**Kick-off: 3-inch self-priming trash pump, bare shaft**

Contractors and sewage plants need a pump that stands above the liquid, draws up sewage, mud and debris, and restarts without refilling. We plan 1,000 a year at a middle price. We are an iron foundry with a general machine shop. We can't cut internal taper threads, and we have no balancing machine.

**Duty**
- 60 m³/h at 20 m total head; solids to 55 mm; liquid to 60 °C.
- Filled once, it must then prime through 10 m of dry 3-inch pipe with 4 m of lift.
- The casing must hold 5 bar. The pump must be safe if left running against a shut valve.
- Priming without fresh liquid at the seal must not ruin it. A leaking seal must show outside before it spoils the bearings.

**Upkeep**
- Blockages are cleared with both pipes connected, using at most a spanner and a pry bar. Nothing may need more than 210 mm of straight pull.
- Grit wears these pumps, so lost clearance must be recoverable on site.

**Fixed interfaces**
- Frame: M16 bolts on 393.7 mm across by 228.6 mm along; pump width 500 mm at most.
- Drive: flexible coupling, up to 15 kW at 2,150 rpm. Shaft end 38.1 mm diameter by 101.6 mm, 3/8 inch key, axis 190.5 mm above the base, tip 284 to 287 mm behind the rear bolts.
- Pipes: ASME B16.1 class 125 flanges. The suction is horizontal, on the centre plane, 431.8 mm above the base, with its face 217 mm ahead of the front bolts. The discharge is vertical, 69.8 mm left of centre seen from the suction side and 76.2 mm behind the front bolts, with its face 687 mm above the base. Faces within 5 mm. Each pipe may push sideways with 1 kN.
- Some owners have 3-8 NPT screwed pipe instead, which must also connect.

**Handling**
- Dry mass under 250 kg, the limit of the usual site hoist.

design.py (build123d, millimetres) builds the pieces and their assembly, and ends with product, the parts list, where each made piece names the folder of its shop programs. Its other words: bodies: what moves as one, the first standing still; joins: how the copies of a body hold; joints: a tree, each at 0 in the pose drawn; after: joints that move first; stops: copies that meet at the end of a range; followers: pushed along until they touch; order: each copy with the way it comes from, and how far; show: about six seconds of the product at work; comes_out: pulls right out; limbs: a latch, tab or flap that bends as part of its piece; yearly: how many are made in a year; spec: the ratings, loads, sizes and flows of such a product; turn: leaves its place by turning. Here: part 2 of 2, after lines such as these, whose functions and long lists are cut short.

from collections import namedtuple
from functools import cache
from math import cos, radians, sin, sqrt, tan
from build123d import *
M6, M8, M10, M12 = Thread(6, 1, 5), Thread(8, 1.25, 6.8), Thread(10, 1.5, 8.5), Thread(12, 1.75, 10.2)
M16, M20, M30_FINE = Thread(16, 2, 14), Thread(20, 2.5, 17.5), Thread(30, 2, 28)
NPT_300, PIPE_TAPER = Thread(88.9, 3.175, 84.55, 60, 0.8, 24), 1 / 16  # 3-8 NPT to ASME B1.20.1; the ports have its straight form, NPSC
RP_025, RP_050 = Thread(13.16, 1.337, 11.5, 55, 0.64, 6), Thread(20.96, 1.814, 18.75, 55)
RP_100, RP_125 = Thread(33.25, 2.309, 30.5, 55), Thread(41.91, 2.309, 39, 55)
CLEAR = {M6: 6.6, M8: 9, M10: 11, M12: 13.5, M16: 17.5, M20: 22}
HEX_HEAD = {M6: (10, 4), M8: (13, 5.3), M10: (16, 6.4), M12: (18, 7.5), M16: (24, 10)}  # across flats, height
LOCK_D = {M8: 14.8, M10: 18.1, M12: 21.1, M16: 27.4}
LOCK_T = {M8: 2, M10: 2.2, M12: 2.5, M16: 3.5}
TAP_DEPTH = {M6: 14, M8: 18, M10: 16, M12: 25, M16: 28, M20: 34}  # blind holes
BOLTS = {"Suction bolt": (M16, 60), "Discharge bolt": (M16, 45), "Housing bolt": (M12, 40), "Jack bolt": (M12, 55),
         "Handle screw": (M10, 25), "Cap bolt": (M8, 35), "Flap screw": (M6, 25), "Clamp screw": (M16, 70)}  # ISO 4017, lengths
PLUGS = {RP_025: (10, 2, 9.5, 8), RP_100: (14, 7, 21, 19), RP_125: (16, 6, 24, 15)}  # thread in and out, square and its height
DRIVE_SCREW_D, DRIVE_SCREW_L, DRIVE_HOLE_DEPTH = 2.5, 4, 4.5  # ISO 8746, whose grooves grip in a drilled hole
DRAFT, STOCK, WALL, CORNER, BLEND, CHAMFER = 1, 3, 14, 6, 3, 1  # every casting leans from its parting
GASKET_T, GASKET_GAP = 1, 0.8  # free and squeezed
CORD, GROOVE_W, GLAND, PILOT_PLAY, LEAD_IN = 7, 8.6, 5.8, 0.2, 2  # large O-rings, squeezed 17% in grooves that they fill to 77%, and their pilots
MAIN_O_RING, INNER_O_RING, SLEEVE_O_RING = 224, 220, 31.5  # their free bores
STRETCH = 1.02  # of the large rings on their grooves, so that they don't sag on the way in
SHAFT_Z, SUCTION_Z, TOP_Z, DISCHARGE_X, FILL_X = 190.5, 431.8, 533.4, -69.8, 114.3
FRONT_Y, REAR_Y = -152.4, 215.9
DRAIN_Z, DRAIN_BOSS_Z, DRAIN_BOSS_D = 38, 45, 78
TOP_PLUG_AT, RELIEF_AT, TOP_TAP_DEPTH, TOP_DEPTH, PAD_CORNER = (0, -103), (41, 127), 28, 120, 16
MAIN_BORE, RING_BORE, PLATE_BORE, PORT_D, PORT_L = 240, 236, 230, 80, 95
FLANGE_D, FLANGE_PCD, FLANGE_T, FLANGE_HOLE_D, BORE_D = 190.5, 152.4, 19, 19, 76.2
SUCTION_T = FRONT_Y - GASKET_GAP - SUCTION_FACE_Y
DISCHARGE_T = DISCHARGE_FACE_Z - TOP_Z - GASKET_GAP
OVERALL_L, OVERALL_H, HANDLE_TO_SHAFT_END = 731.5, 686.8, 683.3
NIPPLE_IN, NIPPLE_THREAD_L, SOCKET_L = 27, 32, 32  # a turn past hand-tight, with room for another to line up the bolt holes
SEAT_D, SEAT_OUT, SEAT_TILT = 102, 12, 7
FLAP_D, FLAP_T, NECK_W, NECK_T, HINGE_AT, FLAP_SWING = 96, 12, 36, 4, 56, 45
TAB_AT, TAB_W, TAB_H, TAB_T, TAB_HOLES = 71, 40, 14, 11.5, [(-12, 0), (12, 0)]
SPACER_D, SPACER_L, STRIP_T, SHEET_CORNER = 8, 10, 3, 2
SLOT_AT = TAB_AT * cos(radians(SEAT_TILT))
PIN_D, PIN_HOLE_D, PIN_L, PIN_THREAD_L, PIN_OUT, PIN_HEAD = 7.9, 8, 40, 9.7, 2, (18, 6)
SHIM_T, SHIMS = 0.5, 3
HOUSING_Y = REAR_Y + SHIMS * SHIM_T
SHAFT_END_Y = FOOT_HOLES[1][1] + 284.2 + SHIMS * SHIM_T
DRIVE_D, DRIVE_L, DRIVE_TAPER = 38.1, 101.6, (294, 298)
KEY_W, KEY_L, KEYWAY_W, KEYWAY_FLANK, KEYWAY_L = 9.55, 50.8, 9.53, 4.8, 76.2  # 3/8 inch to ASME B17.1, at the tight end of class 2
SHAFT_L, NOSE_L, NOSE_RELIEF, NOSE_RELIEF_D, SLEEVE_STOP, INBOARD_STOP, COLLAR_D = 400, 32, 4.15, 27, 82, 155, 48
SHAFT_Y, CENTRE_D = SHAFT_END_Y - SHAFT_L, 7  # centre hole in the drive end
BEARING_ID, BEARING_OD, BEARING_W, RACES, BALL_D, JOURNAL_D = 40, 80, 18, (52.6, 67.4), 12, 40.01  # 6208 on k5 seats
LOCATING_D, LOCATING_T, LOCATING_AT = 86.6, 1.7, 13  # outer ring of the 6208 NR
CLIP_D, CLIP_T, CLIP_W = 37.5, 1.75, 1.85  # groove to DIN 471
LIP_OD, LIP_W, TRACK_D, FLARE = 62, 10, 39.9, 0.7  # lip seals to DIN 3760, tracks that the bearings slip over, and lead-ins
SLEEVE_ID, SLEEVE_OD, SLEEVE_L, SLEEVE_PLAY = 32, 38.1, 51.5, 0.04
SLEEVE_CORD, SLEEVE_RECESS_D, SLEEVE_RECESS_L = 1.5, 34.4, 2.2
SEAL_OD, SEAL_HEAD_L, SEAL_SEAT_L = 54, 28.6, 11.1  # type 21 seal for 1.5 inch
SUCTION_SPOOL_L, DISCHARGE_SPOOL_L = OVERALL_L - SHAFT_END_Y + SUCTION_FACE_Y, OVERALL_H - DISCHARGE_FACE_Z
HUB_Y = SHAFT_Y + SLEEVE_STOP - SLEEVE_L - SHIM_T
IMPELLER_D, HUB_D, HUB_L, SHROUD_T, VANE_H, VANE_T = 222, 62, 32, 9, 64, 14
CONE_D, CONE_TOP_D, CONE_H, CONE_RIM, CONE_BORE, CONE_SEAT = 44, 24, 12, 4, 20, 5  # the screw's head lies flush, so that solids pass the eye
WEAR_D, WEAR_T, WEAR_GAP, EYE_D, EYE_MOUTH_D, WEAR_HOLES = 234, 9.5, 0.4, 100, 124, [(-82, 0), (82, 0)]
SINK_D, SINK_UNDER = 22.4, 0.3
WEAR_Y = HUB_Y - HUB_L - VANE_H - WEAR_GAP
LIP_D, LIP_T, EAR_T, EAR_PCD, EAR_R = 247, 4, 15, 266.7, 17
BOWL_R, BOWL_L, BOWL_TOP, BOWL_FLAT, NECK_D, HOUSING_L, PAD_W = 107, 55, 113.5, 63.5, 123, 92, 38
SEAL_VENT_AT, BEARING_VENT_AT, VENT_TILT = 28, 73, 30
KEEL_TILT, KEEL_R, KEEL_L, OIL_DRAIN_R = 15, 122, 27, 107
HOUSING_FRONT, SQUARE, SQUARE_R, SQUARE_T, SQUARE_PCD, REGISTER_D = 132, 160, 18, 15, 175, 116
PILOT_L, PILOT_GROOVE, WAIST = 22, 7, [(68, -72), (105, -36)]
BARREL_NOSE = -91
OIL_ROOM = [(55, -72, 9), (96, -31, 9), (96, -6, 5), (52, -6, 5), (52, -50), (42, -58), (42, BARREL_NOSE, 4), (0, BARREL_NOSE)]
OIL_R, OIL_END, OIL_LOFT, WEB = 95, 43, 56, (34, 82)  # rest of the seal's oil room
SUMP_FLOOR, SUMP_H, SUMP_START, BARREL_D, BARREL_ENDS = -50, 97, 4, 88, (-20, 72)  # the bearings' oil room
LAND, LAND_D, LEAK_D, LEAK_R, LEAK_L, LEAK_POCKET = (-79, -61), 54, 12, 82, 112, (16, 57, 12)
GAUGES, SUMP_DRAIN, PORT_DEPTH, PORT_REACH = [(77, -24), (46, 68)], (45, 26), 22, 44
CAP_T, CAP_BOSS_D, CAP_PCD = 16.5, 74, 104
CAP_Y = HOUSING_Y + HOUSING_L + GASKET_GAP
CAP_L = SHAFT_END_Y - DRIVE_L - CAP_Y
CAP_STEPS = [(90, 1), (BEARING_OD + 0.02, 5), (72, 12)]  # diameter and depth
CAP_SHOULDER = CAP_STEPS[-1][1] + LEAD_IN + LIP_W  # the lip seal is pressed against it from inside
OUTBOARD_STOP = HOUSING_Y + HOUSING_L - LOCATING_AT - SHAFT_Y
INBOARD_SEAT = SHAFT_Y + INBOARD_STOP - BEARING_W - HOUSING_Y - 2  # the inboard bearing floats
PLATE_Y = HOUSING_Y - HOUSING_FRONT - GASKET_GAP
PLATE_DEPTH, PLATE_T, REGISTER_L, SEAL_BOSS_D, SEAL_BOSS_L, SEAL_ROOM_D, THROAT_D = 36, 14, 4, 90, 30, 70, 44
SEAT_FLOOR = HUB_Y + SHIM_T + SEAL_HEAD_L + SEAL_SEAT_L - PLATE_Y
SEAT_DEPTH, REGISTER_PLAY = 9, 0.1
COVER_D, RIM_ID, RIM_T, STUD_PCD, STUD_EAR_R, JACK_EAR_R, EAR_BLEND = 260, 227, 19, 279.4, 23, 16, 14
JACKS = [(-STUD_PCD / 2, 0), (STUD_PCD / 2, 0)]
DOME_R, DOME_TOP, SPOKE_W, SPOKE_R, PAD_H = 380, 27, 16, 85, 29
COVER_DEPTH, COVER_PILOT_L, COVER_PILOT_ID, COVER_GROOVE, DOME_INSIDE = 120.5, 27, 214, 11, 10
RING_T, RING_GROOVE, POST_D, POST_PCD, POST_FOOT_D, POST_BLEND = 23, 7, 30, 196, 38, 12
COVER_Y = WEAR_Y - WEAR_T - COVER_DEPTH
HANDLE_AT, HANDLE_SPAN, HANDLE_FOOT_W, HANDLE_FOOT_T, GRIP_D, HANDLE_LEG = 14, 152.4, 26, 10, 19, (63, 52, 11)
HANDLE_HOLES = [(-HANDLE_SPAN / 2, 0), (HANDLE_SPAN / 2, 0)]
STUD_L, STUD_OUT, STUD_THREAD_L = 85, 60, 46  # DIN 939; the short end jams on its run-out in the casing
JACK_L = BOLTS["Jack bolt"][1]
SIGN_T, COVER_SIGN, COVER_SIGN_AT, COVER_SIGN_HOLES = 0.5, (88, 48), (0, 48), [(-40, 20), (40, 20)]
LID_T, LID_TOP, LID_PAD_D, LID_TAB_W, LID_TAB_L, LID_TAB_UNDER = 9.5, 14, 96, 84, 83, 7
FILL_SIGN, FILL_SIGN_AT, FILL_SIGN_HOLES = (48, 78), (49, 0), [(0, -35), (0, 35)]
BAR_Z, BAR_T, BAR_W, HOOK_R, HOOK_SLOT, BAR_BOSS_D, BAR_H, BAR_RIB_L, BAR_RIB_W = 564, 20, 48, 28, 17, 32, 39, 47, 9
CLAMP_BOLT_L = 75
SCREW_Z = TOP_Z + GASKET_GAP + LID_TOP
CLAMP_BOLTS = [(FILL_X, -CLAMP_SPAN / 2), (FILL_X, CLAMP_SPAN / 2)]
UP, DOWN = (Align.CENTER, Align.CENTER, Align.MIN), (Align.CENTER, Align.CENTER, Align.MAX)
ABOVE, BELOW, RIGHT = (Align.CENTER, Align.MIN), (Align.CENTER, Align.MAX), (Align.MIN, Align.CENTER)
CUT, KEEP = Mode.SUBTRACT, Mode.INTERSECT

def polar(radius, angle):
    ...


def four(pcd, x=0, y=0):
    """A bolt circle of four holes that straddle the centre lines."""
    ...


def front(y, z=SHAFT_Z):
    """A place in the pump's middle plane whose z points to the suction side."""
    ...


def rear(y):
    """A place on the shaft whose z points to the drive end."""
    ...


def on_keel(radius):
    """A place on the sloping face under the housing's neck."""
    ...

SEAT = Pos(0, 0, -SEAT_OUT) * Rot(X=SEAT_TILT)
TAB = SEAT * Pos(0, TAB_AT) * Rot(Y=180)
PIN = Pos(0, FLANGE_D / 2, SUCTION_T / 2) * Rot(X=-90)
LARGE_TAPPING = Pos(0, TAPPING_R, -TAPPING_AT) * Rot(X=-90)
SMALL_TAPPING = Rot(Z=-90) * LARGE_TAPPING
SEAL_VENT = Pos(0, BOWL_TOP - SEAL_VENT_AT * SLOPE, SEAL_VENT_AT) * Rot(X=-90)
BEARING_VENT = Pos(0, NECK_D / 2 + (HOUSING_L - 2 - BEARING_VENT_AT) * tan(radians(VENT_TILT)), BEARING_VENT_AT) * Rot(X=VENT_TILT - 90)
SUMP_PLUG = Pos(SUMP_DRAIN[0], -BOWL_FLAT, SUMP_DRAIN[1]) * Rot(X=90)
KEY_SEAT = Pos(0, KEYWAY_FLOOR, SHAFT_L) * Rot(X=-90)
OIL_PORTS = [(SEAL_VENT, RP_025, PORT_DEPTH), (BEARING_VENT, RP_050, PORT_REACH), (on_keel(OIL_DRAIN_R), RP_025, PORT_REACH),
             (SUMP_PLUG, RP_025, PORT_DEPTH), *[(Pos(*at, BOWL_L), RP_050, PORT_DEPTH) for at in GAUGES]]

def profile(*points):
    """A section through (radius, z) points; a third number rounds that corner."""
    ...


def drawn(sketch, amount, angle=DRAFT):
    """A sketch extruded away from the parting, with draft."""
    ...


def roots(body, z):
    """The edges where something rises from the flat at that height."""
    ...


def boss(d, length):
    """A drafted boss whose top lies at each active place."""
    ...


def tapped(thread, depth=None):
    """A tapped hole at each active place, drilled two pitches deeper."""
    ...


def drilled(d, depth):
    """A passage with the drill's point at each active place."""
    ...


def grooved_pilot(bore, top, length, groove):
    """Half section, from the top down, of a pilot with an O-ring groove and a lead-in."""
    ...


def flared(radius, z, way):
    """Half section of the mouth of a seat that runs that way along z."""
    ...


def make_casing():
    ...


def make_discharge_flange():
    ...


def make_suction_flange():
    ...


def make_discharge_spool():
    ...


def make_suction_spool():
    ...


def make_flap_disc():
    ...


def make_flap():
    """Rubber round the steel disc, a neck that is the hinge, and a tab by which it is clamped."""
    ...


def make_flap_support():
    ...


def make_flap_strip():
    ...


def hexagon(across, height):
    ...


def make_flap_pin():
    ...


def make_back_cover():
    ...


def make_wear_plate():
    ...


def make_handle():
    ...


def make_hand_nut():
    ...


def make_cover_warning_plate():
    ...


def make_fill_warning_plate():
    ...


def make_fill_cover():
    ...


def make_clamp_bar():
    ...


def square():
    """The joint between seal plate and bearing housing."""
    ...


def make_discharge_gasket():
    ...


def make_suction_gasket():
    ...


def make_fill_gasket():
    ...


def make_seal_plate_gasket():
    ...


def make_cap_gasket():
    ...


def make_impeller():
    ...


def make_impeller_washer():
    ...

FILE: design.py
def make_shaft():
    nose, neck, seat, journal = M30_FINE.d / 2, NOSE_RELIEF_D / 2, (SLEEVE_ID - SLEEVE_PLAY) / 2, JOURNAL_D / 2
    collar, clip, drive, groove = COLLAR_D / 2, CLIP_D / 2, DRIVE_D / 2, OUTBOARD_STOP + BEARING_W
    track, inboard = TRACK_D / 2, INBOARD_STOP - BEARING_W
    with BuildPart() as shaft:
        revolve(profile(
            (0, 0), (nose - LEAD_IN, 0), (nose, LEAD_IN), (nose, NOSE_L), (neck, NOSE_L), (neck, NOSE_L + NOSE_RELIEF), (seat, NOSE_L + NOSE_RELIEF),
            (seat, SLEEVE_STOP), (track - CHAMFER, SLEEVE_STOP), (track, SLEEVE_STOP + LEAD_IN), (track, inboard - LEAD_IN), (journal, inboard),
            (journal, INBOARD_STOP), (collar, INBOARD_STOP), (collar, OUTBOARD_STOP), (journal, OUTBOARD_STOP), (journal, groove), (clip, groove),
            (clip, groove + CLIP_W), (track, groove + CLIP_W), (track, DRIVE_TAPER[0]), (drive, DRIVE_TAPER[1]), (drive, SHAFT_L - LEAD_IN), (drive - LEAD_IN, SHAFT_L),
            (CENTRE_D / 2, SHAFT_L), (0, SHAFT_L - CENTRE_D * cos(radians(30)))))
        with BuildSketch(KEY_SEAT):
            SlotCenterToCenter(2 * KEYWAY_L, KEYWAY_W, rotation=90)
        extrude(amount=KEYWAY_W, mode=CUT)
        with Locations(Rot(X=180)):
            tapped(M12)
    return shaft.part


def make_shaft_sleeve():
    inner, outer, recess, step = SLEEVE_ID / 2, SLEEVE_OD / 2, SLEEVE_RECESS_D / 2, -SLEEVE_RECESS_L
    with BuildPart() as sleeve:
        revolve(profile((inner, -SLEEVE_L), (outer, -SLEEVE_L), (outer, -CHAMFER), (outer - CHAMFER / 2, 0), (recess, 0), (recess, step), (inner, step)))
    return sleeve.part


def make_seal_plate():
    r, back, register = (PLATE_BORE - PILOT_PLAY) / 2, PLATE_T - PLATE_DEPTH, (REGISTER_D - REGISTER_PLAY) / 2
    nose, room, seat, ledge = SEAL_BOSS_D / 2, SEAL_ROOM_D / 2, SEAL_OD / 2, SEAT_FLOOR - SEAT_DEPTH
    with BuildPart() as plate:
        revolve(profile((0, -PLATE_DEPTH), (r - LEAD_IN, -PLATE_DEPTH), (r, LEAD_IN - PLATE_DEPTH), (r, back), (register, back),
                        (register, REGISTER_L), (nose, REGISTER_L), (nose, SEAL_BOSS_L - LEAD_IN), (nose - LEAD_IN, SEAL_BOSS_L), (0, SEAL_BOSS_L)))
        add(drawn(Pos(Z=back) * square(), -back))
        fillet(roots(plate, back), BLEND)
        revolve(profile((0, -PLATE_DEPTH), (room, -PLATE_DEPTH), (room, ledge), (seat + CHAMFER, ledge), (seat, ledge + LEAD_IN),
                        (seat, SEAT_FLOOR), (0, SEAT_FLOOR)), mode=CUT)
        Hole(THROAT_D / 2)
        with Locations(*four(SQUARE_PCD)):
            tapped(M12)
    return plate.part


def housing_ears():
    with BuildSketch() as ears:
        side = 2 * (four(EAR_PCD)[0][0] + EAR_R)
        RectangleRounded(side, side, EAR_R)
        SlotCenterPoint((0, -EAR_PCD / 4), (0, -EAR_PCD / 2), 2 * EAR_R)
    return ears.sketch


def housing_rear():
    """What shows of the bearing housing: lip, ears, bowl, neck, vent pad and keel."""
    with BuildPart() as body:
        with BuildSketch() as bowl:
            Circle(BOWL_R)
            with Locations((0, -BOWL_FLAT)):
                Rectangle(2 * BOWL_R, BOWL_R, align=BELOW, mode=CUT)
            Rectangle(PAD_W + 2 * CORNER, BOWL_TOP, align=ABOVE)
        add(drawn(bowl.sketch, BOWL_L))
        fillet(body.edges().group_by(Axis.Z)[-1], CORNER)
        with Locations((0, 0, HOUSING_L)):
            boss(NECK_D, HOUSING_L)
        fillet(body.edges(Select.NEW), BLEND)
        for end, face in ((BOWL_R - CORNER, BEARING_VENT), (-KEEL_R, on_keel(KEEL_R))):
            with BuildSketch(Pos(0, end / 2)) as rib:
                SlotOverall(abs(end), PAD_W, rotation=90)
            add(drawn(rib.sketch, HOUSING_L - 1).split(Plane(face), Keep.BOTTOM))
        add(drawn(housing_ears(), EAR_T))
        with Locations((0, 0, LIP_T)):
            boss(LIP_D, LIP_T)
    return body.part


def housing_front():
    # Waist and square flange inside the casing
    with BuildPart() as body:
        extrude(Pos(Z=-HOUSING_FRONT) * square(), SQUARE_T)
        revolve(profile((0, -HOUSING_FRONT), (WAIST[0][0], -HOUSING_FRONT), *WAIST, (WAIST[1][0], 0), (0, 0)))
        fillet(body.edges().filter_by(lambda e: e.geom_type == GeomType.CIRCLE and e.radius > SQUARE_R + 1).sort_by(Axis.Z)[0], 4)
    return body.part


def housing_rooms():
    # The seal's oil room round the barrel, the bearings' inside it, and the leak pocket between them
    mouth = -HOUSING_FRONT - STOCK
    with BuildPart() as rooms:
        revolve(profile((0, mouth), (OIL_ROOM[0][0], mouth), *OIL_ROOM))
        with Locations((0, 0, LAND[0] - CORNER)):
            Box(*WEB, HOUSING_L, align=(Align.CENTER, Align.MAX, Align.MIN), mode=CUT)
        for start, floor, height in ((-PILOT_L, OIL_LOFT, OIL_R), (SUMP_START, SUMP_FLOOR, SUMP_H)):
            with BuildSketch(Plane.XY.offset(start)) as room:
                Circle(OIL_R)
                with Locations((0, floor)):
                    Rectangle(3 * OIL_R, height, align=ABOVE, mode=KEEP)
                fillet([v for v in room.vertices() if abs(v.Y) > 1], CORNER)
            with BuildPart() as bath:
                extrude(room.sketch, OIL_END - start)
                fillet(bath.edges().filter_by(Plane.XY), BLEND)
        revolve(profile((0, BARREL_ENDS[0]), *[(BARREL_D / 2, z, BLEND) for z in BARREL_ENDS], (0, BARREL_ENDS[1])))
        with Locations((0, 0, sum(LAND) / 2)):
            Box(*LEAK_POCKET, align=(Align.CENTER, Align.MAX, Align.CENTER))
    return rooms.part

def make_bearing_housing():
    register, step, lip, land, seat = REGISTER_D / 2, REGISTER_L + 1 - HOUSING_FRONT, LIP_OD / 2, LAND_D / 2, BEARING_OD / 2
    with BuildPart() as housing:
        add([housing_rear(), housing_front()])
        revolve(profile((0, 0), *grooved_pilot(MAIN_BORE, 0, PILOT_L, PILOT_GROOVE), (0, -PILOT_L)))
        add(housing_rooms(), mode=CUT)
        revolve(profile((0, -HOUSING_FRONT), (register, -HOUSING_FRONT), (register, step), (lip + FLARE, step), *flared(lip, BARREL_NOSE, 1), (lip, LAND[0]),
                        (land, LAND[0]), (land, LAND[1]), (0, LAND[1])), mode=CUT)
        revolve(profile((0, HOUSING_L), *flared(seat, HOUSING_L, -1), (seat, 0), *flared(seat, BARREL_ENDS[0], -1), (seat, INBOARD_SEAT),
                        *flared(lip, INBOARD_SEAT, -1), (lip, LAND[1]), (0, LAND[1])), mode=CUT)
        with Locations(*four(EAR_PCD)):
            Hole(CLEAR[M12] / 2, EAR_T)
        with Locations((0, 0, -HOUSING_FRONT)), Locations(*four(SQUARE_PCD)):
            Hole(CLEAR[M12] / 2, SQUARE_T)
        with Locations((0, 0, HOUSING_L)), Locations(*four(CAP_PCD)):
            tapped(M8)
        for place, thread, reach in OIL_PORTS:
            with Locations(place):
                tapped(thread, PORT_DEPTH)
                drilled(thread.drill, reach)
        with Locations(on_keel(LEAK_R)):
            drilled(LEAK_D, LEAK_L)
    return housing.part


def make_bearing_cap():
    r, hub, seal, mouth = NECK_D / 2, CAP_BOSS_D / 2, LIP_OD / 2, CAP_STEPS[-1][1]
    with BuildPart() as cap:
        revolve(profile((0, 0), (r, 0), (r, CAP_T - CHAMFER), (r - CHAMFER, CAP_T), (hub, CAP_T), (hub, CAP_L - LEAD_IN), (hub - LEAD_IN, CAP_L), (0, CAP_L)))
        revolve(profile((0, mouth), *flared(seal, mouth, 1), (seal, CAP_SHOULDER), (0, CAP_SHOULDER)), mode=CUT)
        Hole(LAND_D / 2)
        for d, depth in CAP_STEPS:
            Hole(d / 2, depth)
        with Locations(*four(CAP_PCD)):
            Hole(CLEAR[M8] / 2)
    return cap.part


# Bought parts
@cache
def ring(bore, outside, length):
    with BuildPart() as part:
        Cylinder(outside / 2, length, align=UP)
        Hole(bore / 2)
    return part.part


def o_ring(bore, cord):
    with BuildPart() as part:
        Torus((bore + cord) / 2, cord / 2)
    return part.part


@cache
def split_ring(bore, outside, thick):
    with BuildPart() as part:
        add(ring(bore, outside, thick))
        Box(outside, 1, 4 * thick, rotation=(25, 0, 0), align=(Align.MIN, Align.CENTER, Align.CENTER), mode=CUT)
    return part.part


def lock_washer(thread):
    return split_ring(thread.d + 0.2, LOCK_D[thread], LOCK_T[thread])


@cache
def hex_bolt(name):
    thread, length = BOLTS[name]
    with BuildPart() as part:
        add(hexagon(*HEX_HEAD[thread]))
        Cylinder(thread.d / 2, length, align=DOWN)
    return part.part


def hex_nut(thread, height):
    with BuildPart() as part:
        add(hexagon(HEX_HEAD[thread][0], height))
        Hole(thread.d / 2)
    return part.part


def socket_screw(key, *outline):
    with BuildPart() as part:
        revolve(profile(*outline))
        with BuildSketch(Plane.XY.offset(outline[-1][1])):
            RegularPolygon(key / 2, 6, major_radius=False)
        extrude(amount=-0.6 * key, mode=CUT)
    return part.part


@cache
def square_head(thread, length, proud, across, height):
    """A pipe plug or machine bolt whose thread stands proud of z = 0."""
    with BuildPart() as part:
        with Locations((0, 0, proud)):
            Box(across, across, height, align=UP, rotation=(0, 0, 45))
            chamfer(part.edges().group_by(Axis.Z)[-1], across / 16)
            Cylinder(thread.d / 2, length + proud, align=DOWN)
    return part.part


def pipe_plug(thread):
    return square_head(thread, *PLUGS[thread])


def drive_screw():
    with BuildPart() as part:
        r = DRIVE_SCREW_D / 2
        revolve(profile((0, -DRIVE_SCREW_L), (r, -DRIVE_SCREW_L), (r, 0), (2.2, 0), (2.2, 1.7, 1.5), (0, 1.7)))
    return part.part


def inner_ring():
    with BuildPart() as part:
        add(ring(BEARING_ID, RACES[0], BEARING_W))
        with Locations((0, 0, BEARING_W / 2)):
            Torus(sum(RACES) / 4, BALL_D / 2 + 0.1, mode=CUT)
    return part.part


def outer_ring(located):
    with BuildPart() as part:
        add(ring(RACES[1], BEARING_OD, BEARING_W))
        with Locations((0, 0, BEARING_W / 2)):
            Torus(sum(RACES) / 4, BALL_D / 2)
        if located:
            add(Pos(Z=LOCATING_AT) * ring(BEARING_OD, LOCATING_D, LOCATING_T))
    return part.part


def lip_seal():
    lip, case = BEARING_ID / 2 - 0.3, LIP_OD / 2
    with BuildPart() as part:
        revolve(profile((lip + 1, 0), (case, 0), (case, LIP_W), (case - 2, LIP_W), (case - 2, 3), (lip + 3, 3), (lip + 3, 9), (lip, 9), (lip, 7)))
    return part.part


def seal_head():
    bore, r, end = SLEEVE_OD / 2, SEAL_OD / 2, SEAL_HEAD_L
    with BuildPart() as part:
        revolve(profile((bore, 0), (r + 2, 0), (r + 2, 3), (r, 3), (r, end - 3), (r - 3, end - 3), (r - 3, end), (bore + 1, end), (bore + 1, end - 8), (bore, end - 8)))
    return part.part


def relief_valve():
    with BuildPart() as part:
        Cylinder(RP_050.d / 2, 14, align=DOWN)
        revolve(profile((0, 0), (10.5, 0), (10.5, 3), (12.5, 3), (12.5, 29), (10, 29), (10, 31), (13.5, 31), (13.5, 35, 1), (0, 35)))
        with Locations((0, -10, 16)):
            Box(26, 20, 22)
        with Locations((0, -20, 16)):
            Cylinder(8, 12, rotation=(90, 0, 0), mode=CUT)
        with Locations((0, 0, 33)), PolarLocations(14, 18):
            Cylinder(1.2, 5, mode=CUT)
    return part.part


def seal_vent():
    with BuildPart() as part:
        add(Pos(Z=0.5) * hexagon(18, 11))
        Cylinder(RP_025.d / 2, 22)
        with Locations((0, 0, 8)):
            Cylinder(2, 20, align=DOWN, mode=CUT)
        with Locations(Pos(Z=6) * Rot(Z=60) * Rot(X=-90)):
            Cylinder(1, 10, align=UP, mode=CUT)
    return part.part


def bearing_vent():
    with BuildPart() as part:
        with Locations((0, 0, 1.5)):
            Cylinder(RP_050.d / 2, 14, align=DOWN)
            add([hexagon(22, 5), hexagon(11, 12)])
        revolve(profile((0, 0), (4, 0), (4, 15), (6.5, 15), (6.5, 28, 1), (0, 28)))
        with Locations((0, 0, 14.2)):
            Cylinder(2, 28, align=DOWN, mode=CUT)
            Cylinder(0.5, 9, rotation=(90, 0, 0), mode=CUT)
    return part.part


def sight_gauge():
    with BuildPart() as part:
        add(hexagon(24, 8))
        Cylinder(RP_050.d / 2, 11, align=DOWN)
        with Locations((0, 0, 8)):
            Hole(8, 2)
    return part.part


def each(place, spots, *then):
    """That place moved to each spot on it."""
    return [place * Pos(*spot, *then) for spot in spots]


def copies(name, last, first=1):
    return [f"{name}-{k}" for k in range(first, last + 1)]


if __name__ == "__main__":
    suction, discharge = front(FRONT_Y - GASKET_GAP, SUCTION_Z), Pos(DISCHARGE_X, 0, TOP_Z + GASKET_GAP)
    suction_end, discharge_end = front(SHAFT_END_Y - OVERALL_L, SUCTION_Z), Pos(DISCHARGE_X, 0, OVERALL_H) * Rot(Z=180)
    cover, fill, housing, shaft = front(COVER_Y), Pos(FILL_X, 0, TOP_Z + GASKET_GAP), rear(HOUSING_Y), rear(SHAFT_Y)
    handle, strip, under = cover * Pos(0, HANDLE_AT, PAD_H), suction * TAB * Pos(Z=SPACER_L), Pos(Z=-GASKET_GAP / 2)
    cover_sign, fill_sign = cover * Pos(*COVER_SIGN_AT, PAD_H), fill * Pos(*FILL_SIGN_AT, LID_TOP)
    suction_seats, discharge_seats = each(suction, four(FLANGE_PCD), SUCTION_T), each(discharge, four(FLANGE_PCD), FLANGE_T)
    housing_seats = each(housing, four(EAR_PCD), EAR_T) + each(housing, four(SQUARE_PCD), SQUARE_T - HOUSING_FRONT)
    handle_seats, wear_seats = each(handle, HANDLE_HOLES, HANDLE_FOOT_T), each(cover, WEAR_HOLES, RING_T - COVER_DEPTH)
    cap_seats = each(rear(CAP_Y), four(CAP_PCD), CAP_T)
    small_ports = [Pos(*TOP_PLUG_AT, TOP_Z), housing * on_keel(OIL_DRAIN_R), housing * SUMP_PLUG, discharge_end * SMALL_TAPPING]
    inboard, outboard = shaft * Pos(Z=INBOARD_STOP - BEARING_W), shaft * Pos(Z=OUTBOARD_STOP)
    main_o_ring, hand_nut = o_ring(STRETCH * MAIN_O_RING, CORD), make_hand_nut()
    wear_screw = socket_screw(6, (0, -45), (5, -45), (5, -6.2), (SINK_D / 2, 0), (0, 0))
    impeller_screw = socket_screw(8, (0, -25), (6, -25), (6, 0), (9, 0), (9, 7, 1), (0, 7))

    assembly = Compound(children=[
        Location() * make_casing(),  # Casing-1
        *[at * Cylinder(M20.d / 2, STUD_L, align=DOWN) for at in each(front(FRONT_Y), four(STUD_PCD), STUD_OUT)],  # Stud
        front(FRONT_Y, DRAIN_Z) * pipe_plug(RP_100),  # Drain plug-1
        *[at * pipe_plug(RP_025) for at in small_ports],  # Small plug
        discharge * under * make_discharge_gasket(),  # Discharge gasket-1
        discharge * make_discharge_flange(),  # Discharge flange-1
        suction * under * make_suction_gasket(),  # Suction gasket-1
        suction * make_suction_flange(),  # Suction flange-1
        *[at * lock_washer(M16) for at in suction_seats + discharge_seats],  # Flange washer
        *[at * Pos(Z=LOCK_T[M16]) * Rot(Z=30 * k) * hex_bolt("Suction bolt") for k, at in enumerate(suction_seats)],  # Suction bolt
        *[at * Pos(Z=LOCK_T[M16]) * hex_bolt("Discharge bolt") for at in discharge_seats],  # Discharge bolt
        suction_end * make_suction_spool(),  # Suction spool-1
        discharge_end * make_discharge_spool(),  # Discharge spool-1
        *[at * LARGE_TAPPING * pipe_plug(RP_125) for at in (suction_end, discharge_end)],  # Spool plug
        suction * SEAT * make_flap(),  # Flap-1
        suction * SEAT * Pos(Z=-FLAP_T / 2) * make_flap_disc(),  # Flap disc-1
        suction * Pos(0, SLOT_AT) * make_flap_support(),  # Flap support-1
        suction * PIN * make_flap_pin(),  # Flap pin-1
        strip * make_flap_strip(),  # Flap strip-1
        *[at * ring(6.2, SPACER_D, SPACER_L) for at in each(strip, TAB_HOLES, -SPACER_L)],  # Flap spacer
        *[at * hex_bolt("Flap screw") for at in each(strip, TAB_HOLES, STRIP_T)],  # Flap screw
        cover * make_back_cover(),  # Back cover-1
        cover * Pos(Z=-COVER_GROOVE - GROOVE_W / 2) * main_o_ring,  # Main O-ring-1
        cover * Pos(Z=RING_T - COVER_DEPTH - RING_GROOVE - GROOVE_W / 2) * o_ring(STRETCH * INNER_O_RING, CORD),  # Inner O-ring-1
        rear(WEAR_Y) * make_wear_plate(),  # Wear plate-1
        *[at * wear_screw for at in each(rear(WEAR_Y), WEAR_HOLES, -SINK_UNDER)],  # Wear plate screw
        *[at * lock_washer(M10) for at in wear_seats + handle_seats],  # Cover washer
        *[at * Pos(Z=LOCK_T[M10]) * hex_nut(M10, 8.4) for at in wear_seats],  # Wear plate nut
        handle * make_handle(),  # Handle-1
        *[at * Pos(Z=LOCK_T[M10]) * hex_bolt("Handle screw") for at in handle_seats],  # Handle screw
        Pos(*RELIEF_AT, TOP_Z) * Rot(Z=-90) * relief_valve(),  # Relief valve-1
        *[at * hex_bolt("Jack bolt") for at in each(front(FRONT_Y), JACKS, JACK_L)],  # Jack bolt
        *[at * hex_nut(M12, 10.8) for at in each(cover, JACKS, RIM_T)],  # Jam nut
        *[at * Rot(Z=135 + 90 * k) * hand_nut for k, at in enumerate(each(cover, four(STUD_PCD), RIM_T))],  # Hand nut
        cover_sign * make_cover_warning_plate(),  # Cover warning plate-1
        fill_sign * make_fill_warning_plate(),  # Fill warning plate-1
        *[at * drive_screw() for at in each(cover_sign, COVER_SIGN_HOLES, SIGN_T) + each(fill_sign, FILL_SIGN_HOLES, SIGN_T)],  # Drive screw
        fill * under * make_fill_gasket(),  # Fill gasket-1
        fill * make_fill_cover(),  # Fill cover-1
        Pos(FILL_X, 0, BAR_Z) * make_clamp_bar(),  # Clamp bar-1
        Pos(FILL_X, 0, SCREW_Z + BOLTS["Clamp screw"][1]) * hex_bolt("Clamp screw"),  # Clamp screw-1
        *[at * square_head(M16, CLAMP_BOLT_L, 0, 24, 10) for at in each(Pos(Z=BAR_Z + BAR_T), CLAMP_BOLTS)],  # Clamp bolt
        housing * make_bearing_housing(),  # Bearing housing-1
        housing * Pos(Z=-PILOT_GROOVE - GROOVE_W / 2) * main_o_ring,  # Main O-ring-2
        *[at * ring(13, 19, SHIM_T) for k in range(SHIMS) for at in each(rear(REAR_Y), four(EAR_PCD), k * SHIM_T)],  # Housing shim
        *[at * lock_washer(M12) for at in housing_seats],  # Housing washer
        *[at * Pos(Z=LOCK_T[M12]) * hex_bolt("Housing bolt") for at in housing_seats],  # Housing bolt
        housing * SEAL_VENT * seal_vent(),  # Seal vent-1
        housing * BEARING_VENT * bearing_vent(),  # Bearing vent-1
        *[at * sight_gauge() for at in each(housing, GAUGES, BOWL_L)],  # Sight gauge
        rear(PLATE_Y) * make_seal_plate(),  # Seal plate-1
        rear(PLATE_Y + GASKET_GAP / 2) * make_seal_plate_gasket(),  # Seal plate gasket-1
        rear(CAP_Y) * under * make_cap_gasket(),  # Cap gasket-1
        rear(CAP_Y) * make_bearing_cap(),  # Bearing cap-1
        *[at * lock_washer(M8) for at in cap_seats],  # Cap washer
        *[at * Pos(Z=LOCK_T[M8]) * hex_bolt("Cap bolt") for at in cap_seats],  # Cap bolt
        *[at * lip_seal() for at in (front(HOUSING_Y + LAND[0]), rear(HOUSING_Y + LAND[1]), front(CAP_Y + CAP_SHOULDER))],  # Lip seal
        inboard * inner_ring(),  # Inboard bearing inner ring-1
        inboard * outer_ring(False),  # Inboard bearing outer ring-1
        outboard * inner_ring(),  # Outboard bearing inner ring-1
        outboard * outer_ring(True),  # Outboard bearing outer ring-1
        outboard * Pos(Z=BEARING_W) * split_ring(CLIP_D, 47, CLIP_T),  # Snap ring-1
        shaft * make_shaft(),  # Shaft-1
        shaft * KEY_SEAT * Pos(0, KEY_L / 2) * Box(KEY_W, KEY_L, KEY_W, align=UP),  # Key-1
        shaft * Pos(Z=SLEEVE_STOP) * make_shaft_sleeve(),  # Shaft sleeve-1

        shaft * Pos(Z=SLEEVE_STOP - SLEEVE_RECESS_L / 2) * o_ring(SLEEVE_O_RING, SLEEVE_CORD),  # Sleeve O-ring-1

        rear(HUB_Y + SHIM_T) * seal_head(),  # Seal head-1
        front(PLATE_Y + SEAT_FLOOR) * ring(SLEEVE_OD + 2, SEAL_OD, SEAL_SEAT_L),  # Seal seat-1
        rear(HUB_Y) * ring(30.1, 42, SHIM_T),  # Impeller shim-1
        front(HUB_Y) * make_impeller(),  # Impeller-1
        front(HUB_Y - HUB_L) * make_impeller_washer(),  # Impeller washer-1
        front(HUB_Y - HUB_L - CONE_SEAT) * impeller_screw,  # Impeller screw-1
    ])


def made(material, finish, *names, **more):
    return {name: {"folder": name.lower().replace(" ", "_"), "material": material, "finish": finish, **more} for name in names}


def bought(name, finish="zinc steel", material="steel", **more):
    return {"bought": name, "finish": finish, "material": material, **more}


def male(thread, start, end, place=Location()):
    return {"male": True, "d": thread.d, "pitch": thread.pitch, "from": (place * Pos(Z=start)).position, "to": (place * Pos(Z=end)).position}


def female(*where):
    return {**male(*where), "male": False}


def put(names, way, travel=60):
    return {"put": names if isinstance(names, list) else [names], "from": way, "travel": travel}


PAINT, FORE, AFT, TOP = "#5b7fa6 paint", [0, -1, 0], [0, 1, 0], [0, 0, 1]
FLAP_HINGE = front(FRONT_Y - GASKET_GAP, SUCTION_Z) * SEAT * Pos(0, HINGE_AT, -NECK_T / 2)
STAINLESS = ("stainless steel", "stainless steel 304")
BEHIND_FLAP, PRESSURE = [0, *polar(1, SEAT_TILT)], 5.9
LOOSENED, UNHOOKED, BAR_LIFT = 3 * 360, 40, 60  # the clamp bar sinks, turns out from under the bolt heads and lifts off
COVER_TRAVEL, NUT_OFF = 190.5, 80 * 360  # a hand nut leaves its stud after 14 turns and is carried clear of the cover
NUTS_OFF = {f"hand nut {k}": NUT_OFF for k in range(1, 5)}
INBOARD, OUTBOARD = "ball bearing 6208, open, 40 x 80 x 18", "ball bearing 6208 NR with locating ring, open, 40 x 80 x 18"
SEAL = "mechanical seal type 21 for 38.1, silicon carbide faces, FKM bellows and seat ring"
product = {
    "name": "Self-priming trash pump, 3 inch",
    "yearly": 1000,
    "pieces": {
        **made("cast iron", PAINT, "Casing", threads=[female(M20, 0, -TAP_DEPTH[M20], at) for at in each(front(FRONT_Y), four(STUD_PCD))]),
        **made("cast iron", PAINT, "Fill cover", "Bearing housing", "Bearing cap"),
        **made("ductile iron", PAINT, "Back cover", threads=[female(M12, RIM_T, 0, Pos(*at)) for at in JACKS]),
        **made("cast iron", PAINT, "Discharge flange", threads=[female(NPT_300, DISCHARGE_T, 0)]),
        **made("cast iron", PAINT, "Suction flange", threads=[female(NPT_300, SUCTION_T, SUCTION_T - SOCKET_L), female(RP_025, 0, -PIN_THREAD_L, PIN)]),
        **made("ductile iron", PAINT, "Suction spool", threads=[male(NPT_300, NIPPLE_THREAD_L, 0, Pos(Z=-SUCTION_SPOOL_L - NIPPLE_IN))]),
        **made("ductile iron", PAINT, "Discharge spool", threads=[male(NPT_300, NIPPLE_THREAD_L, 0, Pos(Z=-DISCHARGE_SPOOL_L - NIPPLE_IN))]),
        **made("cast iron", "cast iron", "Seal plate"),
        **made("ductile iron", PAINT, "Handle", "Hand nut"),
        **made("ductile iron", PAINT, "Clamp bar", threads=[female(M16, BAR_H, 0)]),
        **made("ductile iron", "cast iron", "Impeller", threads=[female(M30_FINE, 0, HUB_L)]),
        **made("alloy steel 42CrMo4", "steel", "Shaft", threads=[male(M30_FINE, NOSE_L, 0)]),
        **made("mild steel S235", "steel", "Wear plate"),
        **made("stainless steel 316", "stainless steel", "Shaft sleeve", "Impeller washer"),
        **made("stainless steel 304", "stainless steel", "Flap disc", "Flap support", "Flap strip", "Cover warning plate", "Fill warning plate"),
        **made("stainless steel 304", "stainless steel", "Flap pin", threads=[male(RP_025, 0, -PIN_THREAD_L)]),
        **made("rubber CR", "black rubber", "Flap"),
        **made("rubber NBR", "black rubber", "Discharge gasket", "Suction gasket", "Fill gasket", "Seal plate gasket", "Cap gasket"),
        **{name: bought(f"ISO4017 M{thread.d}x{length}", *(STAINLESS if name == "Flap screw" else ())) for name, (thread, length) in BOLTS.items()},
        "Stud": bought(f"double-end stud DIN 939 M20 x {STUD_OUT}", threads=[male(M20, -STUD_OUT, -STUD_L), male(M20, -STUD_THREAD_L, 0)]),
        "Jam nut": {"bought": "ISO4032 M12"},
        "Wear plate screw": bought("ISO10642 M10x45", *STAINLESS),
        "Wear plate nut": bought("ISO4032 M10", *STAINLESS),
        "Impeller screw": bought("low head socket screw DIN 7984 M12x25", *STAINLESS, threads=[male(M12, 0, -25)]),
        "Flap spacer": bought("spacer tube 6.2 x 8 x 10", *STAINLESS),
        "Impeller shim": bought("shim ring DIN 988 30 x 42 x 0.5", *STAINLESS),
        "Housing shim": bought("shim ring DIN 988 13 x 19 x 0.5", *STAINLESS),
        "Flange washer": bought("spring lock washer DIN 127 M16"),
        "Housing washer": bought("spring lock washer DIN 127 M12"),
        "Cover washer": bought("spring lock washer DIN 127 M10"),
        "Cap washer": bought("spring lock washer DIN 127 M8"),
        "Snap ring": bought("circlip DIN 471 40 x 1.75", "blackened steel", "spring steel", flexible=True),
        "Key": bought(f"square key 3/8 x 2 inch, plus-tolerance key stock, {KEY_W} across", "steel"),
        "Drive screw": bought("round head grooved pin ISO 8746 2.5 x 4"),
        "Clamp bolt": bought("square head bolt M16x75", threads=[male(M16, 26 - CLAMP_BOLT_L, -CLAMP_BOLT_L)]),
        **{name: bought(f"square head pipe plug R {size}", threads=[male(thread, PLUGS[thread][1], -PLUGS[thread][0])])
           for name, size, thread in (("Drain plug", "1", RP_100), ("Spool plug", "1 1/4", RP_125), ("Small plug", "1/4", RP_025))},
        "Relief valve": bought("pressure relief valve R 1/2, set to 5 bar", "brass", "brass", threads=[male(RP_050, 0, -14)]),
        "Seal vent": bought("vented plug R 1/4", threads=[male(RP_025, 0.5, -11)]),
        "Bearing vent": bought("air vent with bush R 1/2", threads=[male(RP_050, 1.5, -12.5)]),
        "Sight gauge": bought("oil sight gauge R 1/2", "brass", "brass", threads=[male(RP_050, 0, -11)]),
        "Main O-ring": bought(f"ORING {MAIN_O_RING}x{CORD}", "black rubber", "rubber NBR"),
        "Inner O-ring": bought(f"ORING {INNER_O_RING}x{CORD}", "black rubber", "rubber NBR"),
        "Sleeve O-ring": bought(f"ORING {SLEEVE_O_RING}x{SLEEVE_CORD}", "black rubber", "rubber NBR"),
        "Lip seal": bought("shaft lip seal DIN 3760 40 x 62 x 10", "black rubber", "rubber NBR"),
        "Inboard bearing inner ring": bought(INBOARD, "steel", "bearing steel 100Cr6"),
        "Inboard bearing outer ring": bought(INBOARD, "steel", "bearing steel 100Cr6"),
        "Outboard bearing inner ring": bought(OUTBOARD, "steel", "bearing steel 100Cr6"),
        "Outboard bearing outer ring": bought(OUTBOARD, "steel", "bearing steel 100Cr6"),
        "Seal head": bought(SEAL, "stainless steel", "stainless steel 316"),
        "Seal seat": bought(SEAL, "stainless steel", "stainless steel 316"),
    },
    "bodies": {
        "casing": ["Casing-1"],
        "rotor": ["Shaft-1", "Key-1", "Snap ring-1", "Inboard bearing inner ring-1", "Outboard bearing inner ring-1", "Shaft sleeve-1", "Sleeve O-ring-1",
                  "Seal head-1", "Impeller shim-1", "Impeller-1", "Impeller washer-1", "Impeller screw-1"],
        "clamp bar": ["Clamp bar-1"],
        "clamp screw": ["Clamp screw-1"],
        "back cover": ["Back cover-1", "Main O-ring-1", "Inner O-ring-1", "Wear plate-1", "Handle-1", "Cover warning plate-1", *copies("Cover washer", 4),
                       *[copy for name in ("Wear plate screw", "Wear plate nut", "Handle screw", "Jack bolt", "Jam nut", "Drive screw") for copy in copies(name, 2)]],
        **{f"hand nut {k}": [f"Hand nut-{k}"] for k in range(1, 5)},
    },
    "joins": [
        ["Inboard bearing inner ring-1", "Shaft-1", "press"], ["Outboard bearing inner ring-1", "Shaft-1", "press"], ["Key-1", "Shaft-1", "press"],
        ["Lip seal-1", "Bearing housing-1", "press"], ["Lip seal-2", "Bearing housing-1", "press"], ["Lip seal-3", "Bearing cap-1", "press"],
        ["Seal seat-1", "Seal plate-1", "press"], ["Seal head-1", "Shaft sleeve-1", "press"], ["Flap-1", "Flap disc-1", "overmould"],
        *[[screw, host, "press"] for screw, host in zip(copies("Drive screw", 4), ["Back cover-1"] * 2 + ["Fill cover-1"] * 2)],
    ],
    "joints": [
        {"name": "shaft", "type": "hinge", "on": "casing", "moves": "rotor", "at": [0, HOUSING_Y, SHAFT_Z], "axis": FORE},
        {"name": "clamp bar", "type": "turn-slide", "on": "casing", "moves": "clamp bar", "at": [FILL_X, 0, BAR_Z], "axis": TOP,
         "range": {"slide": [SCREW_Z - BAR_Z, BAR_LIFT], "turn": [0, UNHOOKED]}, "comes_out": True,
         "after": {"clamp screw": LOOSENED}},
        {"name": "clamp screw", "type": "screw", "on": "clamp bar", "moves": "clamp screw", "at": [FILL_X, 0, BAR_Z], "axis": TOP, "pitch": M16.pitch,
         "range": [0, (BAR_Z + BAR_H - SCREW_Z) / M16.pitch * 360], "comes_out": True},
        {"name": "back cover", "type": "slide", "on": "casing", "moves": "back cover", "at": [0, COVER_Y, SHAFT_Z], "axis": FORE, "range": [0, COVER_TRAVEL],
         "comes_out": True, "after": NUTS_OFF},
        *[{"name": f"hand nut {k}", "type": "screw", "on": "casing", "moves": f"hand nut {k}", "at": [x, COVER_Y - RIM_T, z], "axis": FORE,
           "pitch": M20.pitch, "range": [0, NUT_OFF], "comes_out": True} for k, (x, z) in enumerate(four(STUD_PCD, 0, SHAFT_Z), 1)],
    ],
    "stops": [{"joint": "back cover", "at": 0, "between": ["Jack bolt-1", "Casing-1"]}],
    "followers": [{"joint": "clamp bar.slide", "between": ["Clamp screw-1", "Fill cover-1"], "toward": -1}],
    "limbs": [{"name": "flap", "of": "Flap-1", "box": [[-FLAP_D, -FLAP_D, -2 * FLAP_T], [FLAP_D, HINGE_AT, FLAP_T]], "at": FLAP_HINGE.position,
               "axis": [1, 0, 0], "range": [0, FLAP_SWING], "with": ["Flap disc-1"]}],
    "order": [
        {"group": "shaft", "steps": [
            {"put": ["Shaft-1"]},
            put(["Inboard bearing inner ring-1", "Inboard bearing outer ring-1"], FORE, 160),
            put(["Outboard bearing inner ring-1", "Outboard bearing outer ring-1"], AFT, 150), put("Snap ring-1", AFT, 130)]},
        {"group": "cap", "steps": [{"put": ["Bearing cap-1"]}, put("Lip seal-3", FORE)]},
        {"group": "rotating assembly", "steps": [
            {"put": ["Bearing housing-1"]}, put("Lip seal-1", FORE), put("Lip seal-2", AFT, 160), put("@shaft", AFT, 280),
            put("Cap gasket-1", AFT, 140), put("@cap", AFT, 140), put(copies("Cap washer", 4), AFT), put(copies("Cap bolt", 4), AFT),
            put("Main O-ring-2", FORE, 180), put("Seal plate gasket-1", FORE), put("Seal plate-1", FORE, 90),
            *[{"put": [f"{name}-{k}"], "path": [[0, 42, 0], [-x, 0, z]]} for k, (x, z) in enumerate(four(SQUARE_PCD), 5) for name in ("Housing washer", "Housing bolt")],
            put("Sleeve O-ring-1", FORE, 90), put("Shaft sleeve-1", FORE, 90), put(["Seal seat-1", "Seal head-1"], FORE, 90), put("Impeller shim-1", FORE),
            put("Impeller-1", FORE), put("Impeller washer-1", FORE, 70), put("Impeller screw-1", FORE, 100),
            put("Small plug-2", [0, *polar(1, -KEEL_TILT)]), put("Small plug-3", [0, 0, -1], 100), put(copies("Sight gauge", 2), AFT),
            put("Seal vent-1", TOP), put("Bearing vent-1", [0, *polar(1, 90 - VENT_TILT)]), put("Key-1", TOP)]},
        {"group": "flap valve", "steps": [
            {"put": ["Flap support-1"]}, put(["Flap-1", "Flap disc-1"], BEHIND_FLAP), put(copies("Flap spacer", 2), BEHIND_FLAP),
            put("Flap strip-1", BEHIND_FLAP), put(copies("Flap screw", 2), BEHIND_FLAP)]},
        {"group": "suction flange", "steps": [{"put": ["Suction flange-1"]}, put("@flap valve", AFT), put("Flap pin-1", TOP)]},
        {"group": "back cover", "steps": [
            {"put": ["Back cover-1"]}, put("Main O-ring-1", AFT, 120), put("Inner O-ring-1", AFT), put("Wear plate-1", AFT), put(copies("Wear plate screw", 2), AFT),
            *[{"put": [f"{name}-{k}"], "path": [[0, -20, 0], [x, 0, 0]]} for k, (x, _) in enumerate(WEAR_HOLES, 1) for name in ("Cover washer", "Wear plate nut")],
            put("Cover warning plate-1", FORE), put(copies("Drive screw", 2), FORE), put("Handle-1", FORE), put(copies("Cover washer", 4, 3), FORE),
            put(copies("Handle screw", 2), FORE), put(copies("Jam nut", 2), FORE), put(copies("Jack bolt", 2), FORE)]},
        {"group": "fill cover", "steps": [{"put": ["Fill cover-1"]}, put("Fill warning plate-1", TOP), put(copies("Drive screw", 4, 3), TOP)]},
        {"put": ["Casing-1"]}, put(copies("Stud", 4), FORE), put("Drain plug-1", FORE), put("Small plug-1", TOP), put("Relief valve-1", TOP),
        *[put(copies("Housing shim", 4 * k + 4, 4 * k + 1), AFT) for k in range(SHIMS)],
        put("@rotating assembly", AFT, 250), put(copies("Housing washer", 4), AFT), put(copies("Housing bolt", 4), AFT),
        put("Suction gasket-1", FORE), put("@suction flange", FORE), put(copies("Flange washer", 4), FORE), put(copies("Suction bolt", 4), FORE, 70),
        put("Discharge gasket-1", TOP), put("Discharge flange-1", TOP), put(copies("Flange washer", 8, 5), TOP), put(copies("Discharge bolt", 4), TOP),
        put("@back cover", FORE, 190), put(copies("Hand nut", 4), FORE),
        put("Suction spool-1", FORE), put("Discharge spool-1", TOP), put("Spool plug-1", TOP), put("Spool plug-2", FORE), put("Small plug-4", [-1, 0, 0]),
        put("Fill gasket-1", TOP), put("@fill cover", TOP), put("Clamp bar-1", TOP), put(copies("Clamp bolt", 2), TOP, 100), put("Clamp screw-1", TOP),
    ],
    "show": [{"move": {"shaft": 360, "flap": FLAP_SWING}, "seconds": 0.8}, {"move": {"shaft": 1440}, "seconds": 1.5, "steady": True},
             {"move": {"shaft": 1800, "flap": 0}, "seconds": 0.8}, {"move": {"clamp screw": LOOSENED, **NUTS_OFF}, "seconds": 1.5},
             {"move": {"clamp bar.turn": UNHOOKED, "back cover": COVER_TRAVEL}, "seconds": 1.5}],
    "spec": {
        "size": [None, OVERALL_L, OVERALL_H],
        "mates": [["Suction flange-1", "3 NPT"], ["Discharge flange-1", "3 NPT"], ["Suction spool-1", f"PCD {FLANGE_PCD}"], ["Discharge spool-1", f"PCD {FLANGE_PCD}"]],
        "loads": [{"in": "Casing-1", "bar": PRESSURE}, {"joint": "shaft", "newton_metres": 70}],
        "flows": [{"of": "water", "bar": PRESSURE, "in": [0, SHAFT_END_Y - OVERALL_L + 5, SUCTION_Z], "out": [DISCHARGE_X, 0, OVERALL_H - 5],
                   "open": {"flap": FLAP_SWING}, "shut": {"flap": 0}, "bore": 63.5}],
    },
}
